We sell camping and picnic gear and want a folding charcoal grill for the table top, for two to six people who travel by car or on foot.
It is sold in Europe, 30,000 a year, and travels in a carrying bag.

1. Cooking area of at least 1,100 cm², with no gap between bars wider than 20 mm.
2. Burns 1 kg of charcoal per load. The bottom of the coal bed is 90 to 140 mm below the cooking surface. Ash is caught and can be tipped out.
3. Set up, no more than 520 mm long, 400 mm wide and 330 mm high.
4. Folded, the body is no more than 520 x 400 x 60 mm. Loose pieces may travel beside it in the bag.
5. Whole product no heavier than 5.5 kg.
6. Carries 10 kg of food and pans, spread over the cooking area, without yielding anywhere, on a slippery table too.
7. Stays upright with that load on a slope of 10 degrees. We will have it tested to EN 1860-1.
8. Does not fold up when someone knocks a foot inward with 30 N while the grill is empty.
9. Sets up and packs away without tools or loose fasteners. No hand force above 30 N.
10. Holds together when it is picked up, cold, by its two ends.
11. Lives outdoors: rain, wet ash, fat and washing up, season after season, with nothing that burns or flakes off near the food.
12. Works cost of no more than 30 euros. Tooling may be written off over three years.

# The design

**A fire narrower than the food**

One kilogram of charcoal is about 4 litres. In an upright box the bed is as large as the cooking area. At 1,280 cm² those 4 litres lie only 31 mm deep, thin and soon burnt out. I want the fire narrow and the grate wide, so the long walls should form a V.

The simplest folding V is a pair of panels that cross at one pivot, walls above and legs below. There the fire and the stand take room from each other. At the 330 mm height limit the coal bed can start no lower than about 185 mm. With walls at 32 degrees and the pivot at 145 mm, the bed is 2 x 40 x 0.625 = 50 mm wide, and a kilogram piles up 90 mm deep on it, to within 50 mm of the food. Drop the pivot to 80 mm and the feet stand only 50 mm from the centre, while a 10 degree slope shifts a load at 325 mm by 57 mm, past them. Leaning the panels out further eases both, but it costs width, and one angle still has to serve fire and feet.

So I separate the two jobs. The walls get a hinge of their own, 44 mm over the table, and each wall carries a leg panel that pivots 145 mm up and splays out 29 degrees. From the end it looks like a V on two splayed legs. The feet reach 161 mm from the centre, still inside the rim.

The lean follows from the cooking area. At the grate frame, 281 mm up, the half room is 237 x tan(lean) + 8.2 / cos(lean). At 25 degrees that leaves grates 232 mm wide, or 960 cm²: too little. At 40 degrees the walls alone are 419 mm apart: too wide. At 32 degrees I have 158 mm a side, which takes two grates of 208 x 308 mm, 1,281 cm² together.

**Sheet, mass and money**

The sheet by the fire may reach 400 to 500 °C, an estimate to be measured. Paint burns off there, and enamel chips where pieces snap and rub. I take bare 304 stainless, which also saves a coating line. Walls and legs are 0.8 mm, the end plates 0.7 mm. Sheet makes up about 4.1 kg of an estimated 4.9 kg. A quarter more thickness would bring the grill to 5.9 kg, over the limit.

The cost limit decides much of the layout. Both walls are one piece turned round, and so are both legs and both end plates, so each press die makes 60,000 a year. Hinge lugs, end plate guides and rests for the folded legs are lanced from the wall itself.

**Standing up, and staying up**

With 10 kg on the grates, 1 kg of charcoal and its own weight, each foot carries (98 + 10 + 48) / 4 = 39 N. It stands 89 mm outside its pivot, so on a slippery table it turns the leg outward with 3.5 N·m at each end. The flat panels are too soft to stop that. Instead, each end of the wall is folded into a hat-shaped stile, 17 mm wide and 19 mm deep. A spur on the leg's flange stands under the stile's foot, and a tail on the same flange lies on the stile's inner return. They bear 11 to 12 mm from the pivot and share about 300 N.

Weight holds the legs open, but not firmly enough. Empty, a leg resists a knock at its foot with only 2 x 12 N x 89 / 145 = 15 N, against the 30 N asked. It needs a lock. A catch in the middle of the panel would pull on 450 mm of flat sheet, so I lock at the ends. In each stile a pawl of 0.8 mm spring strip stands as a strut on a step of the leg's tail, about 12 mm from the pivot. A 30 N knock puts 30 x 145 / 12 = 360 N on it. To fold, a finger presses the pawl's pad from below. A spring catch at the middle of each leg only limits how far the panel there can be pushed in; it is no lock.

The pivots are shoulder rivets. The 5 mm shoulder turns in the stile with 0.2 mm of play, and the rolled tail clamps the leg. A bought M5 wave washer in a 0.7 mm gap takes out the rattle.

**Holding the V at its angle**

The walls turn on a 4 mm rod through lugs just inside the V. Left bare, they open half a degree too far on each side. The end plates draw them in: their taper stops the walls closing, and hooks over the walls' edges stop them spreading. Barbs at the plate's foot spring under guides on the walls, and are meant to hold when the grill is lifted by its ends. Pressing the foot in 3 mm frees it.

Folded, the walls lie parallel and the legs lie flush with the stiles, 38 mm over the panels. Small spring clips hold the legs, and a catch in each wall holds the pack shut.

**Fire, air and ash**

The charcoal plate is a slotted pan wedged between the slopes at 163 mm. One kilogram lies about 48 mm deep on it. Below hangs an ash tray of about 1 litre, with 7 mm of air along each side. Air comes in through slots in legs, walls and end plates.

The plate is 422 mm long and grows 2.9 mm if it runs 400 K hotter than the walls. It has 2 mm of free length, and each end plate can move out another 0.7 mm.

The grates are 3 mm bars on 4 mm frames, with gaps of 16 mm at most. Each lies on four rests spot welded inside the walls, which leaves the band under the rim unbroken. Loose and apart, the grates would tip: on the left one, a press on the bar ends would lift the far side at 3.0 N x 88 / 16, or about 16 N, and could spill hot food and fat on someone. So two 4 mm ties run under both frames and make one grate of them. A press in the middle then falls between the rests of the two halves. At the outer ends, two tabs lanced from each end plate stand 0.3 mm under the frame and take the press there.

**Making it**

Thirty thousand a year pays for progressive dies for wall, leg and end plate. They ask for one thickness per piece, inside radii of one thickness or more, and reliefs where bends end; I use 1.5 mm reliefs. The pans are blanked in one stroke and folded on a brake. Rests, clips, catches and pawls are blanked and formed on a multi-slide, with generous radii in the spring strip. Rivets and rod are headed from wire. The frames are bent with one corner radius and butt welded; bars and stays are resistance welded on, then the ties that join the two frames, and the whole grate is electropolished. Only the wave washers and one push-on washer for the rod are bought.

Assembly starts with the spot welds of rests to walls and of catch and clips to legs. Each leg goes between its wall's stiles, and the rivets go in from outside and are rolled over. With the leg at its stop, the pawls are welded against a 0.25 mm shim on the step, then the pack catch. The walls are joined by the rod and its washer. End plates, ash tray, charcoal plate and grate drop in from above.

**Check against the brief**

1. Cooking area 1,281 cm², widest gap 16 mm: met.
2. Coal floor 122 mm below the cooking surface, 1 kg fits, ash is caught in a tray that lifts out for tipping: met. Spread level, a fresh load reaches up to 74 mm below the cooking surface. The pan's ends are only 27 mm high, so a full load must be heaped away from them.
3. Set up 460 x 347 x 290 mm, over the rivet heads: met.
4. Folded 460 x 346 x 52 mm, over the leg catches: met.
5. Mass 4.9 kg by estimate: met, to be confirmed on the scale.
6. 10 kg without yielding: missed. At the root of the notch under the tongue at each end of a wall, and perhaps in the roots of the notches at the leg's stops, I expect stress above the 230 MPa yield. Cold, the set left at the rim should be about 0.1 mm at most, but the brief allows none. Before release both kinds of notch must be eased or reinforced until they stay below the yield at the heat measured there, which at 400 °C is only about 100 MPa. The grate is not shown to hold either: in its left half two frame sides and a stay share 49 N x 304 mm / 8, which gives about 99 MPa. It must be worked out at its own measured heat, and the wire thickened if it falls short.
7. Slope: a load at 350 mm shifts 62 mm, against feet at 161 mm: met. The EN 1860-1 test is still to be done.
8. Knock of 30 N: to be tested. I expect the lock to hold, with a slight dent in the tail's step: 360 N on 0.8 x 0.8 mm is about 560 MPa, above the yield. The step must get a broader bearing, so that repeated knocks don't deepen the dent.
9. No tools or loose fasteners: met. Hand forces are estimated below 30 N, to be tested.
10. Lifting by the ends: to be tested.
11. Bare stainless throughout, nothing to flake: met. Corrosion over several seasons is to be tested.
12. Not costed, so the 30 euros are not shown. Shared pieces, lanced tabs and the lack of a coating serve it. Material, bought parts, labour and the tooling, spread over 90,000 grills, have yet to be added up.

One trade-off remains. Five pieces are loose, and the end plates must come out before folding. As the grate is one piece, all of it must come off to add charcoal. The model still lacks the eased or reinforced notches of point 6 and the broader step of point 8.

design.py (build123d, millimetres) builds the pieces and their assembly, and ends with product, the parts list, where each made piece names the folder of its shop programs. Its other words: bodies: what moves as one, the first standing still; joins: how the copies of a body hold; joints: a tree, each at 0 in the pose drawn; after: joints that move first; holds_by: the pair that keeps a setting, or hand, or load; loose: taken away before the rest moves; lifted: off the floor for this move; stops: copies that meet at the end of a range; followers: pushed along until they touch; order: each copy with the way it comes from, and how far; show: about six seconds of the product at work; comes_out: pulls right out; limbs: a latch, tab or flap that bends as part of its piece; carries: the load of its use; yearly: how many are made in a year; spec: the ratings, loads, sizes and flows of such a product.

FILE: design.py
"""Folding charcoal grill of stainless sheet: a hinged V on two pivoted legs."""
from math import cos, dist, radians, sin, tan

from build123d import *


LENGTH, HEIGHT = 455, 290
LEAN, SPLAY = 32, 29  # walls and legs, from upright
T, R, TIGHT_R = 0.8, 1.5, 0.8  # sheet, inside bend radii
RELIEF = 1.5  # width of the cut beside a tab or flange
VENT_L, VENT_W, VENT_PITCH, VENT_X = 68, 7.5, 17, 148

# Wall: x along the hinge axis, y up the slope, z outward
HINGE_H = 44  # hinge axis over the floor
INNER = 8.2  # half the room between the folded walls
OVERRUN = 0.5  # degrees that a bare wall leans further; the end plates draw it in
STILE_W, STILE_D, STILE_DROP, LIP = 17, 19, 3, 12
NOSE = 3.3  # the rim's round edge is two bends
PIVOT_Y, EAR, STILE_FOOT = 124, 8, 7.5
RETURN_YS, RETURN_L = (128, 196), 6  # turned in from the end flange, it stops the leg's tail
APRON_X = 224  # lower wall; the leg's flanges fold past its edges and not through it
WALL_VENT_Y, WALL_VENTS = -4, 7
GUIDE_Y, GUIDE_W, GUIDE_H, GUIDE_FLARE = 71, 22, 7.6, 4  # takes the foot of the end plate; its flare and opening
LEG_REST_Y, LEG_REST_W = 8, 28  # the folded leg lies on it, and the edge clip snaps into its opening
TOE_H, TOE_GAP = 4, 3  # over the floor, so that the grill stands on its four feet, and where the walls cross
TONGUE_TOP, TONGUE_W, TONGUE_L = 280, 8, 6  # the end plate hooks over it
CATCH_SLOT_Y, CATCH_SLOT_W = 139.7, 6

# Hinge of the walls
LUG_XS, LUG_W, LUG_PLAY = (100, 35), 15, 0.3
ROD_D, ROD_HEAD_D, ROD_HEAD_H, ROD_OVER = 4, 7, 1.5, 6
PUSH_ON_D, PUSH_ON_H = 11.5, 1.3  # push-on washer for a 4 mm shaft

# Shoulder rivet; its shoulder takes an M5 wave washer under the head
HEAD_D, HEAD_H, HEAD_R, SHOULDER_D = 10, 1.6, 1.3, 5
TAIL_D, TAIL_BORE, CLINCH_D, CLINCH_H = 3.5, 2.5, 5.2, 0.5
WAVE_D, WAVE_BORE, WAVE_T = 10, 5.3, 0.5  # DIN 137 M5; it is bowed, and drawn flat
WAVE_GAP = 0.7  # set by the shoulder's length

# Leg: x along its pivot axis, y up the slope, z outward
LEG_NOTCH = 8.5
SPUR_Y, SPUR_BACK, SPUR_ROOT = -7, 5, -14.5  # the spur under the stile's foot, its slope, and the end of the flange's bend
BOSS_D, BOSS_H = 9, 0.7  # pressed out of the ear, it runs on the stile
LEG_TAIL_Z = 9.4  # the flange runs on past the pivot as a tail, inside the stile
STEP_Y, STEP_Z, STEP_L, TAIL_END_Z = 10, 8.4, 2, 7.2  # the step at the tail's end, on which the pawl stands
LEG_VENT_Y, LEG_VENTS = -20, 8
ARCH_TOP, ARCH_FOOT, ARCH_H = 75, 104, 38
GRIP_X, GRIP_Y, GRIP_L, GRIP_W = 41, -62, 83, 9
HEM_L, HEM_W = 62, 4
TAB_X, TAB_W, TAB_L = 156, 32, 4
TAB_SLOT_RISE, TAB_SLOT_W = 12.8, 4.6  # the wall's slot for the tab, from the pivot
CENTRE_NOTCH, CENTRE_DEPTH = 68, 15
TOP_GAP = 0.5  # the top edge clears the wall

# Catches and clips of spring strip
SPRING_T, SPRING_R = 0.5, 2
SNAP_ANGLE, SNAP_RAMP, SNAP_LEAD, SNAP_GAP = 35, 4.2, 5.5, 0.6  # the nose of a clip, and its room to the edge that it holds
SNAP_PRESS = 6  # degrees that a nose can spring aside
CATCH_W, CATCH_L, CATCH_RISE, CATCH_BEND = 53, 16.5, 30, 72
CATCH_Y, CATCH_NOSE = -24, 10  # its foot, welded behind the leg, and its nose in the wall's slot
PAWL_T, PAWL_R, PAWL_W, PAWL_FOOT, PAWL_HEAD_W, PAWL_HEAD_L = 0.8, 3.2, 9.5, 24, 12, 12  # it locks the open leg
PAWL_ANGLE, PAWL_GAP, PAWL_SIDE = 40, 0.25, 0.3  # to the stile's face, over the step, and from the end flange
PAWL_FLEX, PAWL_PRESET, PAWL_PRESS = 10, 1.5, 5  # the foot is free this far from its heel; degrees of preload, and to free it
FORK_L, FORK_SLOT, TRIGGER_W, TRIGGER_AT = 8, 1.2, 5, 4  # the pawl's head is forked; its trigger turns off between the prongs
TRIGGER_RISE, TRIGGER_L, PAD_FALL, PAD_L, PAD_W = 40, 18, 25, 9, 8  # it leads out of the stile to a finger pad under the leg
CLIP_Y, CLIP_L, CLIP_LAP, CLIP_RISE, CLIP_R = -115, 34, 11, 3.5, 4
FINGER_IN, FINGER_W, FINGER_SLOT = 10.5, 12, 4.6  # the clip's finger passes through the leg
PACK_W, PACK_FOOT = 10.5, 16  # the catch that keeps the folded walls shut

# End plate: x across, y the height over the floor, z outward
END_HALF, END_LOW, END_LIP = 162, 78, 10
END_T, END_PLAY = 0.7, 0.7
SLOT_LOW, SLOT_L, SLOT_R = 151, 116, 3
LOW_SLOT = (88, 50, 6)  # height, length, width
LEDGE_W, LEDGE_L = 100, 10  # the metal of the upper slot, turned in under the charcoal plate
BEARER_X, BEARER_W, BEARER_L, BEARER_GAP = 124, 24, 8, 0.3  # two tabs, turned in under the grate's end; the charcoal plate passes between them
HOOK_Z, HOOK_SLOT, HOOK_FACE, HOOK_LEAD = 16.5, 2, 4, 3.5  # the hooks bear on the walls and keep them from spreading
BARB_Z, BARB_W, BARB_H, BARB_PLAY, BARB_PRESS = 6.3, 9, 4, 1, 3  # the barbs spring out under the guides

# Charcoal plate and ash tray: height, length, slanted side, height of the ends, air gap to the walls, sheet
BED_H, BED_L, BED_SIDE, BED_END = 163, 422, 12, 27
BED_SLOT_L, BED_PITCH, BED_SLOTS = 76, 13, 28
TRAY_H, TRAY_L, TRAY_SIDE, TRAY_END, TRAY_GAP, TRAY_T = 117, 401, 28, 29, 7, 0.5
PAN_GRIP_W, PAN_GRIP_L, PAN_SEAM = 60, 10, 0.3

# Grates, on the centre line of the frame wire
FRAME_D, BAR_D, FRAME_R, BAR_CHAMFER = 4, 3, 14, 0.4
SET_DOWN = 0.05
GRATE_H, GRATE_L, FRAME_W, GRATE_X = 281, 204, 304, 105
LONG_BARS, LONG_PITCH, CROSS_BARS, CROSS_PITCH = 15, 19, 12, 17.5
CRANK_L, CRANK_ANGLE, CRANK_R = 9.5, 30, 6  # the ends of a stay lap the frame
TIE_Y = 60  # two ties under both frames, from the middle
REST_XS = [GRATE_X + s * (GRATE_L / 2 - FRAME_R) for s in (-1, 1)]  # four rests, at the ends of the frame's straight sides
REST_STAGGER, REST_W, REST_FOOT = 1.5, 16, 13
REST_PLAY, REST_STOP, REST_RAMP = 1.2, 4.5, (7, 2)  # the frame lies behind an upright stop

SIN, COS, TAN = (f(radians(LEAN)) for f in (sin, cos, tan))
SWING = LEAN + SPLAY
SWING_SIN, SWING_COS = sin(radians(SWING)), cos(radians(SWING))


def slope(height, z):
    """The wall's y at which its plane z reaches a height over the floor."""
    return (height - HINGE_H + z * SIN) / COS


def across(y, z):
    """A point of the wall in end view: distance from the centre plane, and height."""
    return y * SIN + z * COS, HINGE_H + y * COS - z * SIN


def in_wall(x, height):
    """The wall's y and z of a point in end view."""
    return x * SIN + (height - HINGE_H) * COS, x * COS - (height - HINGE_H) * SIN


def half_width(height, z=INNER):
    """How far the wall's plane z is from the centre plane at a height."""
    return across(slope(height, z), z)[0]


def on_wall(x, z):
    """The point of the wall's plane z that lies x from the centre plane, in end view."""
    return x, HINGE_H + (x - z / COS) / TAN


def leg_floor(z):
    """The leg's y at which its plane z meets the floor."""
    return -(PIVOT[1] + z * sin(radians(SPLAY))) / cos(radians(SPLAY))


def tail_edge(z):
    """The point at z of the edge of the leg's tail, which lies flat on the return when the leg is open."""
    return (LEG_EAR + z * SWING_COS) / SWING_SIN, z


def spur_edge(y):
    """The point at y of the edge of the leg's spur, on which the stile's foot stands when the leg is open."""
    return y, (STILE_FOOT - y * SWING_COS) / SWING_SIN


def from_leg(y, z):
    """The wall's y and z of a point of the open leg."""
    return PIVOT_Y + y * SWING_COS + z * SWING_SIN, EAR - y * SWING_SIN + z * SWING_COS


def setback(angle, t=T, radius=R):
    """From the corner of a bend's middle line to the start of its radius."""
    return (radius + t / 2) * tan(radians(abs(angle) / 2))


def mirrored(half):
    """A whole outline from its +x half."""
    return half + [(-x, *rest) for x, *rest in reversed(half)]


def run(start, *stretches):
    """The corners of a line, from its start and the heading and length of each stretch."""
    corners = [start]
    for heading, length in stretches:
        x, y = corners[-1]
        corners.append((x + length * cos(radians(heading)), y + length * sin(radians(heading))))
    return corners


def snap_nose(x, keeper, side):
    """The end of a spring finger that points to -z and holds behind a sheet's far face; the nose stands out to one side."""
    return run((x, keeper + SNAP_GAP + 0.1), (side * SNAP_ANGLE - 90, SNAP_RAMP), (-side * SNAP_ANGLE - 90, SNAP_LEAD))


HALF, OUTER, MIDDLE = LENGTH / 2, INNER + T, INNER + T / 2
PIVOT = across(PIVOT_Y, EAR)
RUN_HOLE, TAIL_HOLE, ROD_HOLE = SHOULDER_D + 0.2, TAIL_D + 0.1, ROD_D + 0.2
SPRING = (SPRING_T, SPRING_R)

# One half of a wall's lower edge runs on to just over the floor, the other ends at the opposite wall
TOE_Y, HEEL_Y = slope(TOE_H, OUTER), -INNER / tan(radians(LEAN + OVERRUN))
# Outlines are corners (x, y, radius); a _LINE is the middle line of a folded section
RIM_IN = (slope(HEIGHT - T / 2, MIDDLE), MIDDLE)
RIM_OUT = (slope(HEIGHT - T / 2, STILE_D - T / 2), STILE_D - T / 2)
RIM_ROOT = RIM_IN[0] - setback(90 - LEAN)
STILE_X, STILE_LOW, STILE_TOP = HALF - STILE_W, PIVOT_Y + STILE_FOOT, RIM_ROOT - RELIEF
STILE_ROOT = STILE_X - R
NECK_X, LIP_X, RIM_X = STILE_ROOT - RELIEF, STILE_X - 0.5, HALF - 0.5
WINDOW_Y, WINDOW_Z = TONGUE_TOP - TONGUE_W - 2 * RELIEF, INNER + 6.5  # the notch that the tongue leaves in the stile
APRON_TOP = PIVOT_Y - EAR
FLANGE_Z, FLANGE_TOP = STILE_D - T - R, slope(HEIGHT - STILE_DROP, 0)
RETURN_ROOT = T + TIGHT_R + 0.5
FLANGE_EAR = [(STILE_LOW, FLANGE_Z), (STILE_LOW, EAR + STILE_FOOT), (APRON_TOP, EAR + STILE_FOOT, 7), (APRON_TOP, RETURN_ROOT, 6)]
FLANGE_HEAD = [(RETURN_YS[1] + RELIEF, RETURN_ROOT, 0.7), (RETURN_YS[1] + RELIEF, 0, 1),
               (FLANGE_TOP, 0, 4), (STILE_TOP, (STILE_TOP - FLANGE_TOP) / TAN), (STILE_TOP, FLANGE_Z)]
APRON = [(-NECK_X, APRON_TOP, 2), (-APRON_X, APRON_TOP, 2), (-APRON_X, TOE_Y, 3), (-TOE_GAP, TOE_Y, 3), (-TOE_GAP, HEEL_Y, TOE_GAP),
         (APRON_X, HEEL_Y, 3), (APRON_X, APRON_TOP, 2), (NECK_X, APRON_TOP, 2)]
TONGUE = [(NECK_X, TONGUE_TOP - TONGUE_W, 1.4), (STILE_ROOT + TONGUE_L, TONGUE_TOP - TONGUE_W, 1),
          (STILE_ROOT + TONGUE_L, TONGUE_TOP, 1), (STILE_X + 0.5, TONGUE_TOP, 0.5),
          (STILE_X + 0.5, STILE_TOP - 1, 1), (NECK_X, STILE_TOP - 1, 0.5)]
STILE_LINE = [(NECK_X, MIDDLE), (STILE_X + T / 2, MIDDLE), (STILE_X + T / 2, STILE_D - T / 2),
              (HALF - T / 2, STILE_D - T / 2), (HALF - T / 2, FLANGE_Z - 1)]
RETURN_LINE = [(HALF - T / 2, RETURN_ROOT), (HALF - T / 2, T / 2), (HALF - RETURN_L, T / 2)]
RIM_NOSE = [(RIM_OUT[0] - NOSE * SIN, RIM_OUT[1] - NOSE * COS), (RIM_OUT[0] - NOSE, RIM_OUT[1])]
RIM_LINE = [(RIM_ROOT - 1, MIDDLE), RIM_IN, *RIM_NOSE, (RIM_OUT[0] - LIP, RIM_OUT[1])]
WALL_VENT_AT = [(x, WALL_VENT_Y + i * VENT_PITCH) for x in (-VENT_X, VENT_X) for i in range(WALL_VENTS)]
WALL_SLOTS = [*[(TAB_W + 2, TAB_SLOT_W, x, PIVOT_Y + TAB_SLOT_RISE) for x in (TAB_X, -TAB_X)],
              (CATCH_W + 3, CATCH_SLOT_W, 0, CATCH_SLOT_Y)]  # length, width, x, y

# The open leg bears with its spurs under the stiles and its tails on the returns
LEG_X, LEG_FACE, LEG_EAR = HALF - T - BOSS_H, STILE_D - EAR, EAR - T
LEG_MID, LEG_BEND_X, LEG_BEND_Z = LEG_FACE - T / 2, LEG_X - T - R, LEG_FACE - T - R
LEG_TOP = ((LEG_FACE - T) * SWING_COS + EAR - OUTER - TOP_GAP) / SWING_SIN
LEG_FOOT, CENTRE_ROOT = leg_floor(LEG_BEND_Z - 1), LEG_TOP - CENTRE_DEPTH
LEG_LINE = [(LEG_BEND_X - 1, LEG_MID), (LEG_X - T / 2, LEG_MID), (LEG_X - T / 2, LEG_BEND_Z - 1)]
LEG_ARCH = [(ARCH_TOP, LEG_FOOT + ARCH_H, 3), (ARCH_FOOT, LEG_FOOT, 3)]
STEP_TILT = SWING + PAWL_ANGLE - 90  # the step is square to the pawl
STEP = [run((STEP_Y, STEP_Z), (STEP_TILT, STEP_L))[1], (STEP_Y, STEP_Z), (STEP_Y - (LEG_TAIL_Z - STEP_Z) * tan(radians(STEP_TILT)), LEG_TAIL_Z)]
LEG_FLANGE = [(LEG_FOOT, LEG_BEND_Z - 1), (leg_floor(-LEG_EAR), -LEG_EAR, 3), (*tail_edge(-LEG_EAR), 7),
              *[(*corner, T / 2) for corner in (tail_edge(TAIL_END_Z), *STEP)],
              ((STILE_FOOT - LEG_TAIL_Z * SWING_SIN) / SWING_COS, LEG_TAIL_Z, 2), (*spur_edge(SPUR_Y), 1), (SPUR_Y - SPUR_BACK, LEG_BEND_Z - 1, 5)]
LEG_HEAD = [(LEG_BEND_X - SPUR_BACK, -LEG_NOTCH, 3), (STILE_ROOT, -LEG_NOTCH, 2), (STILE_ROOT, LEG_TOP, 1),
            (TAB_X + TAB_W / 2, LEG_TOP, 0.4), (TAB_X + TAB_W / 2, LEG_TOP + TAB_L, 1),
            (TAB_X - TAB_W / 2, LEG_TOP + TAB_L, 1), (TAB_X - TAB_W / 2, LEG_TOP, 0.4),
            (CENTRE_NOTCH / 2, LEG_TOP, 1), (CATCH_W / 2 + RELIEF, CENTRE_ROOT, 1)]
LEG_VENT_AT = [(x, LEG_VENT_Y - i * VENT_PITCH) for x in (-VENT_X, VENT_X) for i in range(LEG_VENTS)]
LEG_SLOTS = [(FINGER_SLOT, FINGER_W + 2, s * (LEG_X - FINGER_IN + SNAP_GAP), CLIP_Y) for s in (1, -1)]
HEM_X = GRIP_X - GRIP_W / 2

# Spring pieces: the leg catch in the leg's y and z, the clip from the leg's outer corner, pack catch and pawl in the wall's y and z
CATCH_Z, CLIP_Z, PACK_Z = LEG_FACE - T - SPRING_T / 2, CLIP_RISE - SPRING_T / 2, STILE_D - T - SPRING_T / 2
CATCH_LINE = run((CATCH_Y, CATCH_Z), (0, CENTRE_ROOT + RELIEF - CATCH_Y), (CATCH_RISE, CATCH_L), (CATCH_RISE - CATCH_BEND, CATCH_NOSE))
CLIP_WING = SPRING_R + SPRING_T - FINGER_IN
CLIP_LINE = [(CLIP_WING, CLIP_Z), (SPRING_T / 2, CLIP_Z), (SPRING_T / 2, -CLIP_LAP)]
FINGER_LINE = [CLIP_LINE[0], (-FINGER_IN, CLIP_Z), *snap_nose(-FINGER_IN, INNER - STILE_D, 1)]
PACK_X, PACK_Y = LEG_X - T - 0.5 - PACK_W / 2, RETURN_YS[1] + SNAP_GAP + SPRING_T / 2
PACK_LINE = [(PACK_Y - PACK_FOOT, PACK_Z), (PACK_Y, PACK_Z), *snap_nose(PACK_Y, -T, -1)]
PAWL_X, PAWL_Z = HALF - T - PAWL_SIDE - PAWL_HEAD_W / 2, STILE_D - T - PAWL_T / 2
PAWL_TIP = run(from_leg(STEP_Y, STEP_Z), (PAWL_ANGLE - 90, PAWL_T / 2), (PAWL_ANGLE, PAWL_GAP))[-1]
PAWL_LINE = run(PAWL_TIP, (PAWL_ANGLE, (PAWL_Z - PAWL_TIP[1]) / sin(radians(PAWL_ANGLE))), (0, PAWL_FOOT))
TRIGGER_LINE = run(run(PAWL_TIP, (PAWL_ANGLE, FORK_L))[-1], (180 + PAWL_ANGLE, FORK_L - TRIGGER_AT), (180 - TRIGGER_RISE, TRIGGER_L), (180 + PAD_FALL, PAD_L))
PAD_LINE = [run(TRIGGER_LINE[1], (180 - TRIGGER_RISE, TRIGGER_L / 2))[-1], *TRIGGER_LINE[2:]]

# The end plate's rim fits the hollow of the stiles
END_X = STILE_X + T + END_PLAY
END_RIM, END_NECK, END_MID = HALF - T - END_PLAY - END_X, HEIGHT - END_T - R - 1, END_T / 2
END_LINE = [(END_NECK, END_MID), (HEIGHT - END_MID, END_MID), (HEIGHT - END_MID, END_RIM - END_MID), (HEIGHT - END_LIP, END_RIM - END_MID)]
LEDGE_H = BED_H - 0.5 - END_MID
LEDGE_ROOT = LEDGE_H + setback(90, END_T) + 0.5
LEDGE_LINE = [(LEDGE_ROOT, END_MID), (LEDGE_H, END_MID), (LEDGE_H, -LEDGE_L)]
BEARER_H = GRATE_H - FRAME_D / 2 - BEARER_GAP - END_MID
BEARER_ROOT = BEARER_H + setback(90, END_T) + 0.5
BEARER_LINE = [(BEARER_ROOT, END_MID), (BEARER_H, END_MID), (BEARER_H, -BEARER_L)]
SLOT = [(SLOT_L / 2, SLOT_LOW, SLOT_R), (SLOT_L / 2, LEDGE_H, SLOT_R), (LEDGE_W / 2 + RELIEF, LEDGE_H, 1), (LEDGE_W / 2 + RELIEF, LEDGE_ROOT, 0.5)]
BARB_TOP, BARB_ROOT = GUIDE_Y - GUIDE_W / 2 - BARB_PLAY, BARB_Z - setback(90, END_T, TIGHT_R) - 0.5
BARB_LINE = [(BARB_ROOT, END_MID), (BARB_Z, END_MID), (BARB_Z, BARB_H)]
BARB_AT, END_FOOT = across(BARB_TOP - BARB_W / 2, 0), (half_width(END_LOW, BARB_ROOT), END_LOW, 4)

# Tabs lanced from the wall: x and y of the bend's corner, the way to the root in degrees, width, middle line, corner radius, hole
LANCE_ROOT = setback(90) + 1
LANCE_START = [(LANCE_ROOT, MIDDLE), (0, MIDDLE)]
GUIDE_LINE = [*LANCE_START, (0, INNER - GUIDE_H + GUIDE_FLARE), (GUIDE_FLARE, INNER - GUIDE_H)]
LEG_REST_LINE, LUG_LINE = ([*LANCE_START, (0, tip)] for tip in (STILE_D - T, -LUG_W / 2))
GUIDE_X, LUG_SHIFT = END_X + END_T + END_PLAY + T / 2, (T + LUG_PLAY) / 2
LEG_REST_X = LEG_X - FINGER_IN + SPRING_T / 2 + SNAP_GAP - (STILE_D - T - MIDDLE + 1)
LANCES = [*[(s * GUIDE_X, GUIDE_Y, 90 - s * 90, GUIDE_W, GUIDE_LINE, 2, 0) for s in (1, -1)],
          *[(s * LEG_REST_X, LEG_REST_Y, 90 + s * 90, LEG_REST_W, LEG_REST_LINE, 4, 0) for s in (1, -1)],
          *[(s * x + way * LUG_SHIFT, 0, 90 - way * 90, LUG_W, LUG_LINE, 7, ROD_HOLE) for s in (1, -1) for x, way in zip(LUG_XS, (1, -1))]]
ROD_X = LUG_XS[0] + LUG_SHIFT + T / 2 + LUG_PLAY / 2  # head and push-on washer, from the middle

# Grate rest, in the wall's y and z: a flat seat, the stop and its lead-in
SEAT_H, STOP_X, REST_KNEE = GRATE_H - FRAME_D / 2, (FRAME_W - FRAME_D) / 2 - REST_PLAY, INNER - T - TIGHT_R - 0.5
REST_TOP = slope(SEAT_H, REST_KNEE)
REST_LINE = [(0, REST_KNEE), (0, INNER - T / 2), (REST_FOOT, INNER - T / 2)]

REST_BLADE = [(REST_TOP, REST_KNEE), (*in_wall(STOP_X, SEAT_H), 0.5), (*in_wall(STOP_X, SEAT_H + REST_STOP), 0.8),
              (*in_wall(STOP_X - REST_RAMP[0], SEAT_H + REST_STOP + REST_RAMP[1]), 1.5), (REST_TOP - REST_W, REST_KNEE)]


def pan(height, length, side, end, gap, t):
    """A pan in the V: the lines of floor and side, of an end's root and of its grip, and that end's half outline."""
    x, y, knee = half_width(height + t / 2, INNER - gap - t / 2), (length - t) / 2, t + TIGHT_R + PAN_SEAM
    side_line = [(0, t / 2), *run((x, t / 2), (90 - LEAN, side))]
    end_line = [(length / 2 - knee, t / 2), (y, t / 2), (y, knee)]
    grip_line = [(y, end), (y, end + knee), (y - PAN_GRIP_L, end + knee)]
    outline = [(x - setback(90 - LEAN, t, TIGHT_R) - PAN_SEAM, knee), (half_width(height + knee), knee, 0.5), (half_width(height + end), end, 2)]
    return side_line, end_line, grip_line, outline, t


BED = pan(BED_H, BED_L, BED_SIDE, BED_END, 0, T)

TRAY = pan(TRAY_H, TRAY_L, TRAY_SIDE, TRAY_END, TRAY_GAP, TRAY_T)


def end_edge():
    """The slanted edge of an end plate, from the barb up, with hooks that draw in the wall's apron and tongue."""
    corners = [(*across(BARB_TOP + RELIEF, BARB_ROOT), 0.7), (*across(BARB_TOP + RELIEF, INNER), 1)]
    for y in (APRON_TOP, TONGUE_TOP):
        x, h = across(y, OUTER)
        if y == TONGUE_TOP:  # room to lift past the tongue
            clear = across(y - TONGUE_W, INNER)[0] - 1
            corners += [(*on_wall(clear, HOOK_Z), 2), (*on_wall(clear, INNER), 1)]
        corners += [(*on_wall(x - HOOK_SLOT, INNER), 1), (x - HOOK_SLOT, h + 2, 0.8), (x, h + 2, 0.8),
                    (x, h - HOOK_FACE, 2), (*on_wall(x + HOOK_LEAD, HOOK_Z), 1)]
    return corners + [(*on_wall(END_HALF, HOOK_Z), 2)]


def rounded(corners):
    """A face from its corners: (x, y) or (x, y, radius)."""
    with BuildSketch(mode=Mode.PRIVATE) as sketch:
        Polygon(*[c[:2] for c in corners], align=None)
        for x, y, r in (c for c in corners if len(c) == 3):
            fillet(sketch.vertices().sort_by_distance((x, y, 0))[0], r)
    face = sketch.face()
    return face if face.normal_at().Z > 0 else -face


def section(line, t=T, radius=R):
    """Bent sheet seen edge-on, from the corners of its middle line."""
    with BuildSketch(mode=Mode.PRIVATE) as sketch:
        with BuildLine():
            FilletPolyline(*line, radius=radius + t / 2)
        trace(line_width=t)
    return sketch.face()


def strip(line, width, corner, t=T, radius=R, plane=Plane.XZ):
    """A bent strip that is centred on the plane of its middle line; the corners of its tip are rounded."""
    with BuildPart(mode=Mode.PRIVATE) as part:
        with BuildSketch(plane):
            add(section(line, t, radius))
        extrude(amount=width / 2, both=True)
        tips = [plane.from_local_coords((*line[-1], side * width / 2)) for side in (1, -1)]
        fillet([part.edges().sort_by_distance(tip)[0] for tip in tips], corner)
    return part.part


def make_stile():
    """The hat-shaped end of a wall, with the ear for the leg's pivot and the return that stops the leg."""
    low, high = RETURN_YS
    with BuildPart() as stile:
        with BuildSketch(Plane.XZ.offset(-STILE_TOP)):
            add(section(STILE_LINE))
        extrude(amount=STILE_TOP - STILE_LOW)
        with BuildSketch(Plane.YZ.offset(HALF - T)):
            add(rounded(FLANGE_EAR + FLANGE_HEAD))
            with Locations((PIVOT_Y, EAR)):
                Circle(RUN_HOLE / 2, mode=Mode.SUBTRACT)
        extrude(amount=T)
        add(strip(RETURN_LINE, high - low, 1, T, TIGHT_R, Plane.XZ.offset(-(low + high) / 2)))
        with Locations((NECK_X, WINDOW_Y, INNER)):
            Box(RELIEF + TONGUE_L, STILE_TOP - WINDOW_Y, WINDOW_Z - INNER, align=Align.MIN, mode=Mode.SUBTRACT)
    return stile.part


def make_lance(width, line, corner, hole):
    """A tab that is cut on three sides and bent out of the wall, with its root toward +x."""
    with BuildPart() as tab:
        add(strip(line, width, corner))
        if hole:
            Cylinder(hole / 2, 2 * T, rotation=(0, 90, 0), mode=Mode.SUBTRACT)
    return tab.part


def lance_end(line):
    """The x at which the opening of a lanced tab ends."""
    return -sum(map(dist, line[1:], line[2:])) - 1


def make_wall():
    rim_flat = Vector(RIM_IN) + Vector(SIN, COS) * (setback(90 - LEAN) + 0.5)
    lip, short_lip = RIM_LINE[-1], (STILE_TOP + 1, RIM_OUT[1])
    stile = make_stile()
    tabs = [Pos(x, y) * Rot(0, 0, turn) * make_lance(*sizes) for x, y, turn, *sizes in LANCES]
    with BuildPart() as wall:
        with BuildSketch(Plane.XY.offset(INNER)):
            add(rounded(APRON + mirrored(TONGUE + [(NECK_X, RIM_ROOT - 1)])))
            with Locations(*WALL_VENT_AT):
                SlotOverall(VENT_L, VENT_W, mode=Mode.SUBTRACT)
            for length, width, *at in WALL_SLOTS:
                with Locations(tuple(at)):
                    RectangleRounded(length, width, 0.5, mode=Mode.SUBTRACT)
            for x, y, turn, width, line, *_ in LANCES:
                with Locations(Pos(x, y) * Rot(0, 0, turn) * Pos((LANCE_ROOT + lance_end(line)) / 2, 0)):
                    RectangleRounded(LANCE_ROOT - lance_end(line), width + 2 * RELIEF, 0.5, mode=Mode.SUBTRACT)
        extrude(amount=T)
        add([*tabs, stile, stile.mirror(Plane.YZ)])
        # rim; its top and a short lip run on over the stiles
        for line, reach in ((RIM_LINE, NECK_X), ([rim_flat, *RIM_NOSE, lip], LIP_X), ([rim_flat, *RIM_NOSE, short_lip], RIM_X)):
            with BuildSketch(Plane.YZ):
                add(section(line))
            extrude(amount=reach, both=True)
    return wall.part


def make_hem():
    """The turned lip of an upright slot."""
    with BuildPart() as hem:
        with BuildSketch(Plane.XZ.offset(-GRIP_Y)):
            with BuildLine():
                turn = JernArc((HEM_X, LEG_MID), (1, 0), TIGHT_R + T / 2, 180)
                Line(turn @ 1, turn @ 1 - Vector(HEM_W, 0))
            trace(line_width=T)
        extrude(amount=HEM_L / 2, both=True)
        fillet(hem.edges().filter_by(Axis.Z).group_by(Axis.X)[0], 3)
    return hem.part


def make_leg():
    hem = make_hem()
    with BuildPart() as leg:
        # side flange with the pivot ear, the spur and the tail
        with BuildSketch(Plane.XZ.offset(-SPUR_ROOT)):
            add(section(LEG_LINE))
        extrude(amount=SPUR_ROOT - LEG_FOOT)
        with BuildSketch(Plane.YZ.offset(LEG_X - T)):
            add(rounded(LEG_FLANGE))
        extrude(amount=T)
        for x, mode in ((LEG_X, Mode.ADD), (LEG_X - T, Mode.SUBTRACT)):
            with Locations((x + BOSS_H / 2, 0, 0)):
                Cone(BOSS_D / 2 + BOSS_H, BOSS_D / 2, BOSS_H, rotation=(0, 90, 0), mode=mode)
        Cylinder(TAIL_HOLE / 2, LENGTH, rotation=(0, 90, 0), mode=Mode.SUBTRACT)
        mirror(about=Plane.YZ)
        # face
        with BuildSketch(Plane.XY.offset(LEG_FACE - T)):
            add(rounded(mirrored(LEG_ARCH + [(LEG_BEND_X, LEG_FOOT), (LEG_BEND_X, SPUR_ROOT)] + LEG_HEAD)))
            with Locations(*LEG_VENT_AT):
                SlotOverall(VENT_L, VENT_W, mode=Mode.SUBTRACT)
            with Locations((GRIP_X, GRIP_Y), (-GRIP_X, GRIP_Y)):
                SlotOverall(GRIP_L, GRIP_W, rotation=90, mode=Mode.SUBTRACT)
            for length, width, *at in LEG_SLOTS:
                with Locations(tuple(at)):
                    RectangleRounded(length, width, 0.5, mode=Mode.SUBTRACT)
        extrude(amount=T)
        add([hem, hem.mirror(Plane.YZ)])
    return leg.part


def make_leg_catch():
    """Its nose runs freely into the wall's slot, and catches the middle of the leg's top edge if that is pushed in."""
    return strip(CATCH_LINE, CATCH_W, 4, *SPRING, Plane.YZ)


def make_leg_pawl():
    """Locks the open leg: the tail brushes it aside, and it springs onto the step as a strut. A finger on its trigger presses it off."""
    head = Plane((0, *PAWL_TIP), x_dir=(1, 0, 0)).rotated((PAWL_ANGLE, 0, 0))
    with BuildPart() as pawl:
        add(strip(PAWL_LINE, PAWL_W, 2, PAWL_T, PAWL_R, Plane.YZ))
        with BuildSketch(head), Locations((0, PAWL_HEAD_L / 2)):
            RectangleRounded(PAWL_HEAD_W, PAWL_HEAD_L, PAWL_T / 2)
        extrude(amount=PAWL_T / 2, both=True)
        with BuildSketch(head):
            Rectangle(TRIGGER_W + FORK_SLOT, 2 * FORK_L - FORK_SLOT)
            with GridLocations(TRIGGER_W + FORK_SLOT, 0, 2, 1):
                SlotOverall(2 * FORK_L, FORK_SLOT, rotation=90)
        extrude(amount=PAWL_T, both=True, mode=Mode.SUBTRACT)
        for line, width in ((TRIGGER_LINE, TRIGGER_W), (PAD_LINE, PAD_W)):
            add(strip(line, width, 2, PAWL_T, PAWL_R, Plane.YZ))
    return pawl.part


def make_edge_clip():
    """Spring clip round the leg's edge; its finger snaps behind the wall and keeps the leg folded."""
    with BuildPart() as clip:
        add(strip(CLIP_LINE, CLIP_L, CLIP_R, *SPRING))
        fillet(clip.edges().filter_by(Axis.Z).group_by(Axis.X)[0], CLIP_R)
        add(strip(FINGER_LINE, FINGER_W, 2, *SPRING))
    return clip.part


def make_pack_catch():
    """Keeps the folded walls shut: it stands in one stile of each and snaps behind the other wall's return."""
    return strip(PACK_LINE, PACK_W, 2, *SPRING, Plane.YZ)


def make_grate_rest():
    with BuildPart() as rest:
        add(strip(REST_LINE, REST_W, 2, T, TIGHT_R, Plane.XZ.offset(REST_W / 2 - REST_TOP)))
        with BuildSketch(Plane.YZ):
            add(rounded(REST_BLADE))
        extrude(amount=T / 2, both=True)
    return rest.part


def make_end_plate():
    """Its foot is its spring: the barbs hold the plate down until the foot is pressed in."""
    barb = Pos(*BARB_AT) * Rot(0, 0, -LEAN) * strip(BARB_LINE, BARB_W, 1, END_T, TIGHT_R)
    bearer, bearer_end = strip(BEARER_LINE, BEARER_W, 2, END_T, plane=Plane.YZ), BEARER_H + lance_end(BEARER_LINE)
    with BuildPart() as plate:
        with BuildSketch():
            add(rounded(mirrored([END_FOOT, *end_edge(), (END_HALF, END_NECK)])))
            add(rounded(mirrored(SLOT)), mode=Mode.SUBTRACT)
            with Locations((0, LOW_SLOT[0])):
                RectangleRounded(*LOW_SLOT[1:], 1.5, mode=Mode.SUBTRACT)
            with Locations(*[(s * BEARER_X, (BEARER_ROOT + bearer_end) / 2) for s in (1, -1)]):
                RectangleRounded(BEARER_W + 2 * RELIEF, BEARER_ROOT - bearer_end, 0.5, mode=Mode.SUBTRACT)
        extrude(amount=END_T)
        add(strip(END_LINE, 2 * END_HALF, 3, END_T, plane=Plane.YZ))
        add(strip(LEDGE_LINE, LEDGE_W, 2, END_T, plane=Plane.YZ))
        add([barb, barb.mirror(Plane.YZ)])
        add([Pos(s * BEARER_X, 0, 0) * bearer for s in (1, -1)])
    return plate.part


def make_pan(side_line, end_line, grip_line, outline, t):
    """A floor along y with slanted sides. Its ends close them, stand on both walls and carry the grips."""
    floor, inside = end_line[0][0], end_line[1][0] - t / 2
    side = run(side_line[1], (90 - LEAN, setback(90 - LEAN, t, TIGHT_R) + PAN_SEAM))[1]
    with BuildPart() as body:
        with BuildSketch(Plane.XZ):
            add(section(side_line, t, TIGHT_R))
        extrude(amount=-floor)
        with BuildSketch(Plane.XZ):
            with BuildLine():
                Line(side, side_line[2])
            trace(line_width=t)
        extrude(amount=PAN_SEAM - inside)
        with BuildSketch(Plane.YZ):
            add(section(end_line, t, TIGHT_R))
        extrude(amount=outline[0][0])
        mirror(about=Plane.YZ)
        with BuildSketch(Plane.XZ.offset(-inside)):
            add(rounded(mirrored(outline)))
        extrude(amount=-t)
        add(strip(grip_line, PAN_GRIP_W, 3, t, TIGHT_R, Plane.YZ))
        mirror(about=Plane.XZ)
    return body.part


def make_charcoal_plate():
    body = make_pan(*BED)
    with BuildPart() as plate:
        add(body)
        with BuildSketch(), GridLocations(0, BED_PITCH, 1, BED_SLOTS):
            SlotOverall(BED_SLOT_L, VENT_W)
        extrude(amount=T, mode=Mode.SUBTRACT)
    return plate.part


def make_ash_tray():
    """It hangs close under the slots, over the vents; the air passes its sides."""
    return make_pan(*TRAY)


def make_rivet():
    """As set: the shoulder carries the wave washer and the stile, the rolled tail clamps the leg's boss."""
    step = -T - WAVE_GAP
    back = step - T
    with BuildPart() as rivet:
        with BuildSketch(Plane.XZ):
            add(rounded([(0, HEAD_H), (HEAD_D / 2, HEAD_H, HEAD_R), (HEAD_D / 2, 0), (SHOULDER_D / 2, 0), (SHOULDER_D / 2, step),
                         (TAIL_D / 2, step), (TAIL_D / 2, back), (CLINCH_D / 2, back), (CLINCH_D / 2, back - CLINCH_H, 0.4),
                         (TAIL_BORE / 2, back - CLINCH_H, 0.5), (TAIL_BORE / 2, back + T / 2), (0, back + T / 2)]))
        revolve(axis=Axis.Z)
    return rivet.part


def make_washer(d, bore, height):
    with BuildPart() as washer:
        with BuildSketch():
            Circle(d / 2)
            Circle(bore / 2, mode=Mode.SUBTRACT)
        extrude(amount=height)
    return washer.part


def make_hinge_rod():
    with BuildPart() as rod:
        with BuildSketch(Plane.YZ.offset(ROD_X)):
            Circle(ROD_D / 2)
        extrude(amount=-2 * ROD_X - ROD_OVER)
        with BuildSketch(Plane.YZ.offset(ROD_X)):
            Circle(ROD_HEAD_D / 2)
        extrude(amount=ROD_HEAD_H)
    return rod.part


def make_grate_frame():
    """A ring of wire; the butt weld that closes it is drawn as plain wire, without its upset"""
    with BuildPart() as frame:
        with BuildSketch(mode=Mode.PRIVATE) as plan:
            RectangleRounded(GRATE_L, FRAME_W, FRAME_R)
        with BuildSketch(Plane.XZ), Locations((GRATE_L / 2, 0)):
            Circle(FRAME_D / 2)
        sweep(path=plan.wire())
    return frame.part

def make_bar(length, d=BAR_D):
    with BuildPart() as bar:
        Cylinder(d / 2, length, rotation=(0, 90, 0))
        chamfer(bar.edges().filter_by(GeomType.CIRCLE), BAR_CHAMFER)
    return bar.part


def make_long_bar():
    return make_bar(GRATE_L + FRAME_D)


def make_cross_bar():
    return make_bar(FRAME_W + FRAME_D)


def make_grate_tie():
    """It runs under both frames and makes one grate of them, so that neither tips."""
    return make_bar(2 * GRATE_X + GRATE_L + FRAME_D, FRAME_D)


def stay_line(span):
    """The middle line of a stay, in x and z: level with the frame, and cranked to lap it at both ends."""
    end, lap = (span + FRAME_D) / 2, FRAME_D - SET_DOWN
    return mirrored([(-end, lap), (CRANK_L - end, lap), (CRANK_L - end + lap / tan(radians(CRANK_ANGLE)), 0)])


def make_stay(span):
    line = stay_line(span)
    with BuildPart() as stay:
        with BuildLine(Plane.XZ):
            FilletPolyline(*line, radius=CRANK_R)
        with BuildSketch(Plane.YZ.offset(line[0][0])), Locations((0, line[0][1])):
            Circle(FRAME_D / 2)
        sweep()
    return stay.part


def make_long_stay():
    return make_stay(GRATE_L)


def make_cross_stay():
    return make_stay(FRAME_W)


TURNED = [Rot(0, 0, 0), Rot(0, 0, 180)]
WALLS = [side * Pos(0, 0, HINGE_H) * Rot(90 + LEAN, 0, 0) for side in TURNED]
LEGS = [side * Pos(0, -PIVOT[0], PIVOT[1]) * Rot(90 - SPLAY, 0, 0) for side in TURNED]
END_PLATES = [side * Pos(-END_X, 0, 0) * Rot(90, -90, 0) for side in TURNED]
CLIPS = [at * Pos(0, CLIP_Y, LEG_FACE) * end * Pos(LEG_X, 0, 0) for at in LEGS for end in TURNED]
PACK_CATCHES = [at * Pos(PACK_X, 0, 0) for at in WALLS]

PAWLS = [at * Pos(s * PAWL_X, 0, 0) for at in WALLS for s in (1, -1)]

if __name__ == "__main__":
    wall, leg, end_plate, frame = make_wall(), make_leg(), make_end_plate(), make_grate_frame()
    clip, leg_catch, pack_catch, rest = make_edge_clip(), make_leg_catch(), make_pack_catch(), make_grate_rest()
    rivet, wave, push_on = make_rivet(), make_washer(WAVE_D, WAVE_BORE, WAVE_T), make_washer(PUSH_ON_D, ROD_D, PUSH_ON_H)
    long_bar, cross_bar, tie, pawl = make_long_bar(), make_cross_bar(), make_grate_tie(), make_leg_pawl()
    quarter = Rot(0, 0, 90)
    rivets = [at * end * Pos(HALF + WAVE_GAP, 0, 0) * Rot(0, 90, 0) for at in LEGS for end in TURNED]  # under each head
    bar_h = GRATE_H + (FRAME_D + BAR_D) / 2 - SET_DOWN
    assembly = Compound(children=[
        *[at * wall for at in WALLS],  # Wall
        *[at * Pos(s * x + REST_STAGGER, 0, 0) * rest for at in WALLS for s in (1, -1) for x in REST_XS],  # Grate rest
        *[at * pack_catch for at in PACK_CATCHES],  # Pack catch
        *[at * pawl for at in PAWLS],  # Leg pawl
        Pos(0, 0, HINGE_H) * make_hinge_rod(),  # Hinge rod-1
        Pos(-ROD_X, 0, HINGE_H) * Rot(0, -90, 0) * push_on,  # Push-on washer-1
        *[at * leg for at in LEGS],  # Leg
        *[at * leg_catch for at in LEGS],  # Leg catch
        *[at * clip for at in CLIPS],  # Edge clip
        *[at * rivet for at in rivets],  # Rivet
        *[at * Pos(0, 0, -(WAVE_GAP + WAVE_T) / 2) * wave for at in rivets],  # Wave washer
        *[at * end_plate for at in END_PLATES],  # End plate
        Pos(0, 0, TRAY_H) * quarter * make_ash_tray(),  # Ash tray-1
        Pos(0, 0, BED_H) * quarter * make_charcoal_plate(),  # Charcoal plate-1
        *[side * Pos(-GRATE_X, 0, GRATE_H) * frame for side in TURNED],  # Grate frame
        Pos(-GRATE_X, 0, GRATE_H) * quarter * make_cross_stay(),  # Cross stay-1
        Pos(GRATE_X, 0, GRATE_H) * Rot(180, 0, 0) * make_long_stay(),  # Long stay-1
        *[Pos(-GRATE_X, 0, bar_h) * at * long_bar for at in GridLocations(0, LONG_PITCH, 1, LONG_BARS)],  # Long bar
        *[Pos(GRATE_X, 0, bar_h) * at * quarter * cross_bar for at in GridLocations(CROSS_PITCH, 0, CROSS_BARS, 1)],  # Cross bar
        *[Pos(0, y, GRATE_H - FRAME_D + SET_DOWN) * tie for y in (-TIE_Y, TIE_Y)],  # Grate tie
    ])


def copies(name, *numbers):
    return [f"{name}-{n}" for n in numbers]


def on_the_wall(n):
    """What is spot welded to a wall."""
    return [*copies("Grate rest", *range(4 * n - 3, 4 * n + 1)), *copies("Leg pawl", 2 * n - 1, 2 * n), f"Pack catch-{n}"]


def on_the_leg(n):
    """What is spot welded to a leg."""
    return [f"Leg catch-{n}", *copies("Edge clip", 2 * n - 1, 2 * n)]


def riveting(n, way):
    """The wave washer goes on the rivet first. The tail is rolled on a flat horn anvil that comes in from the wall's open inner side."""
    return [{"group": f"pivot {n}", "steps": [{"put": [f"Rivet-{n}"]}, {"put": [f"Wave washer-{n}"], "from": [-way, 0, 0], "travel": 8}]},
            {"put": [f"@pivot {n}"], "from": [way, 0, 0], "travel": 8}]


def wall_group(name, n, side):
    """A wall with its leg; side is -1 in front and 1 behind. The pawls are welded after the riveting, against a shim on the step."""
    s, c = sin(radians(SPLAY)), cos(radians(SPLAY))
    catch, *clips = on_the_leg(n)
    *rests, pawl, other_pawl, pack_catch = on_the_wall(n)
    inward, upward = Vector(0, -side * COS, SIN), Vector(0, side * SIN, COS)
    return {"group": f"{name} side", "steps": [
        {"put": [f"Wall-{n}"]}, {"put": rests, "from": list(inward), "travel": 30},
        {"group": f"{name} leg", "steps": [{"put": [f"Leg-{n}"]}, {"put": [catch], "from": [0, -side * c, -s], "travel": 30},
                                           {"put": clips, "from": [0, side * c, s], "travel": 30}]},
        {"put": [f"@{name} leg"], "from": [0, side * s, -c], "travel": 60},
        *riveting(2 * n - 1, -side), *riveting(2 * n, side),
        {"put": [pawl, other_pawl], "path": [list(upward * (RETURN_YS[1] - APRON_TOP)), list(inward * 30)]},
        {"put": [pack_catch], "path": [list(upward * 2 * PACK_FOOT), list(inward * 30)]}]}


def grate_group(name, frame, stay, way, bars):
    return {"group": name, "steps": [{"put": [frame]}, {"put": [stay], "from": [0, 0, way], "travel": 20}, {"put": bars, "from": UP, "travel": 20}]}


def limbs(names, piece, places, root, box, angle):
    """The part of each copy that springs; the axis of its root and its box are given in the piece's own frame."""
    return [{"name": name, "of": f"{piece}-{n}", "box": box, "at": list(root.located(at).position), "axis": list(root.located(at).direction),
             "range": [0, angle]} for n, (name, at) in enumerate(zip(names, places), 1)]


STAINLESS, SPRING_STEEL = "stainless steel 304", "stainless spring steel 301"
UP, LIFT = [0, 0, 1], 320
SIDES, ENDS = [("front", 1, -1), ("back", 2, 1)], [("left", 1, -1), ("right", 2, 1)]
LEFT_BARS, RIGHT_BARS = copies("Long bar", *range(1, LONG_BARS + 1)), copies("Cross bar", *range(1, CROSS_BARS + 1))
GRATES = {"left grate": ("Grate frame-1", "Cross stay-1", 1, LEFT_BARS), "right grate": ("Grate frame-2", "Long stay-1", -1, RIGHT_BARS)}
TIES = copies("Grate tie", 1, 2)
LOOSE = {"grate": [*[piece for frame, stay, _, bars in GRATES.values() for piece in (frame, stay, *bars)], *TIES],
         "charcoal plate": ["Charcoal plate-1"], "ash tray": ["Ash tray-1"],
         "left end": ["End plate-1"], "right end": ["End plate-2"]}
FINGERS = {f"clip finger {k}": f"Wall-{n}" for n in (1, 2) for k in (2 * n - 1, 2 * n)}  # and what each snaps behind
PACK_FINGERS = {"front pack finger": "Wall-2", "back pack finger": "Wall-1"}
PAWLS_OFF = {name: {f"pawl {k}": PAWL_PRESS for k in (2 * n - 1, 2 * n)} for name, n, _ in SIDES}
ALL_PAWLS = [*PAWLS_OFF["front"], *PAWLS_OFF["back"]]
GRATES_OUT = {"grate": LIFT}
BED_OUT = {**GRATES_OUT, "charcoal plate": LIFT}
ENDS_OUT = {f"{name} end": LIFT for name, *_ in ENDS}
FIRST = {"charcoal plate": GRATES_OUT, "ash tray": BED_OUT, **{f"{name} end": {**BED_OUT, f"{name} foot": BARB_PRESS} for name, *_ in ENDS}}
MADE = {**dict.fromkeys(["Wall", "Leg", "Rivet", "Hinge rod", "End plate", "Ash tray", "Charcoal plate", "Grate rest",
                         "Grate frame", "Cross stay", "Long stay", "Long bar", "Cross bar", "Grate tie"], STAINLESS),
        **dict.fromkeys(["Leg catch", "Leg pawl", "Edge clip", "Pack catch"], SPRING_STEEL)}
WORDS = {"Rivet": {"set": True}, "Leg catch": {"flexible": True}}

product = {
    "name": "Folding charcoal grill",
    "yearly": 30000,
    "pieces": {**{name: {"folder": name.lower().replace(" ", "_"), "material": material, "finish": "stainless steel", **WORDS.get(name, {})}
                  for name, material in MADE.items()},
               "Wave washer": {"bought": "DIN137 M5", "material": SPRING_STEEL, "finish": "stainless steel"},
               "Push-on washer": {"bought": "push-on retaining clip for a 4 mm shaft", "material": SPRING_STEEL, "finish": "stainless steel"}},
    "bodies": {"back wall": ["Wall-2", *on_the_wall(2), "Hinge rod-1", "Push-on washer-1"],
               "front wall": ["Wall-1", *on_the_wall(1)],
               **{f"{name} leg": [f"Leg-{n}", *on_the_leg(n), *copies("Rivet", 2 * n - 1, 2 * n), *copies("Wave washer", 2 * n - 1, 2 * n)]
                  for name, n, _ in SIDES},
               **LOOSE},
    "joins": [*[[f"Rivet-{k}", f"Leg-{n}", "stake"] for n in (1, 2) for k in (2 * n - 1, 2 * n)],
              ["Push-on washer-1", "Hinge rod-1", "clamp"],
              *[[small, f"Wall-{n}", "weld"] for n in (1, 2) for small in on_the_wall(n)],  # spot welds
              *[[small, f"Leg-{n}", "weld"] for n in (1, 2) for small in on_the_leg(n)],
              *[[wire, frame, "weld"] for frame, stay, _, bars in GRATES.values() for wire in (stay, *bars)],  # cross-wire welds
              *[[bar, "Cross stay-1", "weld"] for bar in LEFT_BARS], *[[bar, "Long stay-1", "weld"] for bar in RIGHT_BARS[1:-1]],
              *[[tie, wire, "weld"] for tie in TIES for wire in ("Grate frame-1", "Grate frame-2", "Cross stay-1")]],
    # Shut, the pack catches hold the walls; open, the end plates do. A leg's pawls lock it open, its clips hold it folded, its washers in between
    "joints": [{"name": "fold", "type": "hinge", "on": "back wall", "moves": "front wall", "at": [0, 0, HINGE_H], "axis": [-1, 0, 0],
                "range": [-2 * OVERRUN, 2 * LEAN], "after": ENDS_OUT, "lifted": True, "holds_by": "hand"},
               *[{"name": f"{name} leg", "type": "hinge", "on": f"{name} wall", "moves": f"{name} leg", "at": [0, side * PIVOT[0], PIVOT[1]],
                  "axis": [-side, 0, 0], "range": [0, SWING], "after": {**ENDS_OUT, "fold": 2 * LEAN, **PAWLS_OFF[name]}, "lifted": True,
                  "holds_by": [f"Wave washer-{2 * n}", f"Wall-{n}"]} for name, n, side in SIDES],
               # Each loose piece lies on both walls and is lifted right out
               *[{"name": name, "type": "slide", "on": "back wall", "moves": name, "at": [0, 0, HEIGHT], "axis": UP, "range": [0, LIFT],
                  "after": FIRST.get(name, {}), **({"comes_out": True, "holds_by": "hand"} if name in ENDS_OUT else {"loose": True})} for name in LOOSE]],
    "limbs": [*limbs(ALL_PAWLS, "Leg pawl", PAWLS, Axis((0, PAWL_LINE[1][0] + PAWL_FLEX / 2, PAWL_Z), (1, 0, 0)),
                     [[-PAWL_W, APRON_TOP, 0], [PAWL_W, PAWL_LINE[1][0] + PAWL_FLEX / 2, STILE_D]], PAWL_PRESS),
              *limbs(["left foot", "right foot"], "End plate", END_PLATES, Axis((0, SLOT_LOW - 1, END_MID), (1, 0, 0)),
                     [[-END_HALF, END_LOW - 1, -1], [END_HALF, SLOT_LOW - 1, 2 * BARB_H]], BARB_PRESS),
              *limbs(FINGERS, "Edge clip", CLIPS, Axis((-SPRING_R, 0, CLIP_Z), (0, 1, 0)),
                     [[-2 * FINGER_IN, -CLIP_L, -2 * STILE_D], [-SPRING_R, CLIP_L, 2 * CLIP_RISE]], SNAP_PRESS),
              *limbs(PACK_FINGERS, "Pack catch", PACK_CATCHES, Axis((0, PACK_Y, PACK_Z - SPRING_R), (1, 0, 0)),
                     [[-PACK_W, PACK_Y - PACK_FOOT, -STILE_D], [PACK_W, PACK_Y + PACK_FOOT, PACK_Z - SPRING_R]], SNAP_PRESS)],
    "followers": [{"joint": finger, "between": [finger, keeper], "toward": -1} for finger, keeper in {**FINGERS, **PACK_FINGERS}.items()],
    "stops": [*[{"joint": "fold", "at": at, "between": ["Wall-1", "Wall-2"]} for at in (-2 * OVERRUN, 2 * LEAN)],
              *[{"joint": f"{name} leg", "at": at, "between": [f"Leg-{n}", f"Wall-{n}"]} for name, n, _ in SIDES for at in (0, SWING)]],
    "order": [wall_group("back", 2, 1), {"put": ["@back side"]},
              wall_group("front", 1, -1), {"put": ["@front side"], "from": [0, -1, 0], "travel": 80},
              {"put": ["Hinge rod-1"], "from": [1, 0, 0], "travel": 340}, {"put": ["Push-on washer-1"], "from": [-1, 0, 0], "travel": 130},
              {"put": copies("End plate", 1, 2), "from": UP, "travel": 230},
              {"put": ["Ash tray-1"], "from": UP, "travel": 200},
              {"put": ["Charcoal plate-1"], "from": UP, "travel": 140},
              {"group": "grate", "steps": [
                  grate_group("left grate", *GRATES["left grate"]), {"put": ["@left grate"]},
                  {"put": TIES, "from": [0, 0, -1], "travel": 20},
                  grate_group("right grate", *GRATES["right grate"]), {"put": ["@right grate"], "from": UP, "travel": 20}]},
              {"put": ["@grate"], "from": UP, "travel": 40}],
    "show": [{"move": {**GRATES_OUT, "left foot": BARB_PRESS, "right foot": BARB_PRESS}, "seconds": 0.7},
             {"move": {**dict.fromkeys(LOOSE, LIFT), **dict.fromkeys(ALL_PAWLS, PAWL_PRESS)}, "seconds": 0.8},
             {"move": {"fold": 2 * LEAN, "front leg": SWING, "back leg": SWING}, "seconds": 1.6},
             {"move": {"fold": 0, "front leg": 0, "back leg": 0}, "seconds": 1.6},
             {"move": dict.fromkeys([*FIRST, *ALL_PAWLS], 0), "seconds": 0.8},
             {"move": {**dict.fromkeys(GRATES_OUT, 0), "left foot": 0, "right foot": 0}, "seconds": 0.7}],
    "carries": [{"on": LEFT_BARS + RIGHT_BARS, "newtons": 100}, {"on": ["Charcoal plate-1"], "newtons": 15}],
    "spec": {"size": [LENGTH + 2 * (WAVE_GAP + HEAD_H), 347, HEIGHT]},
}
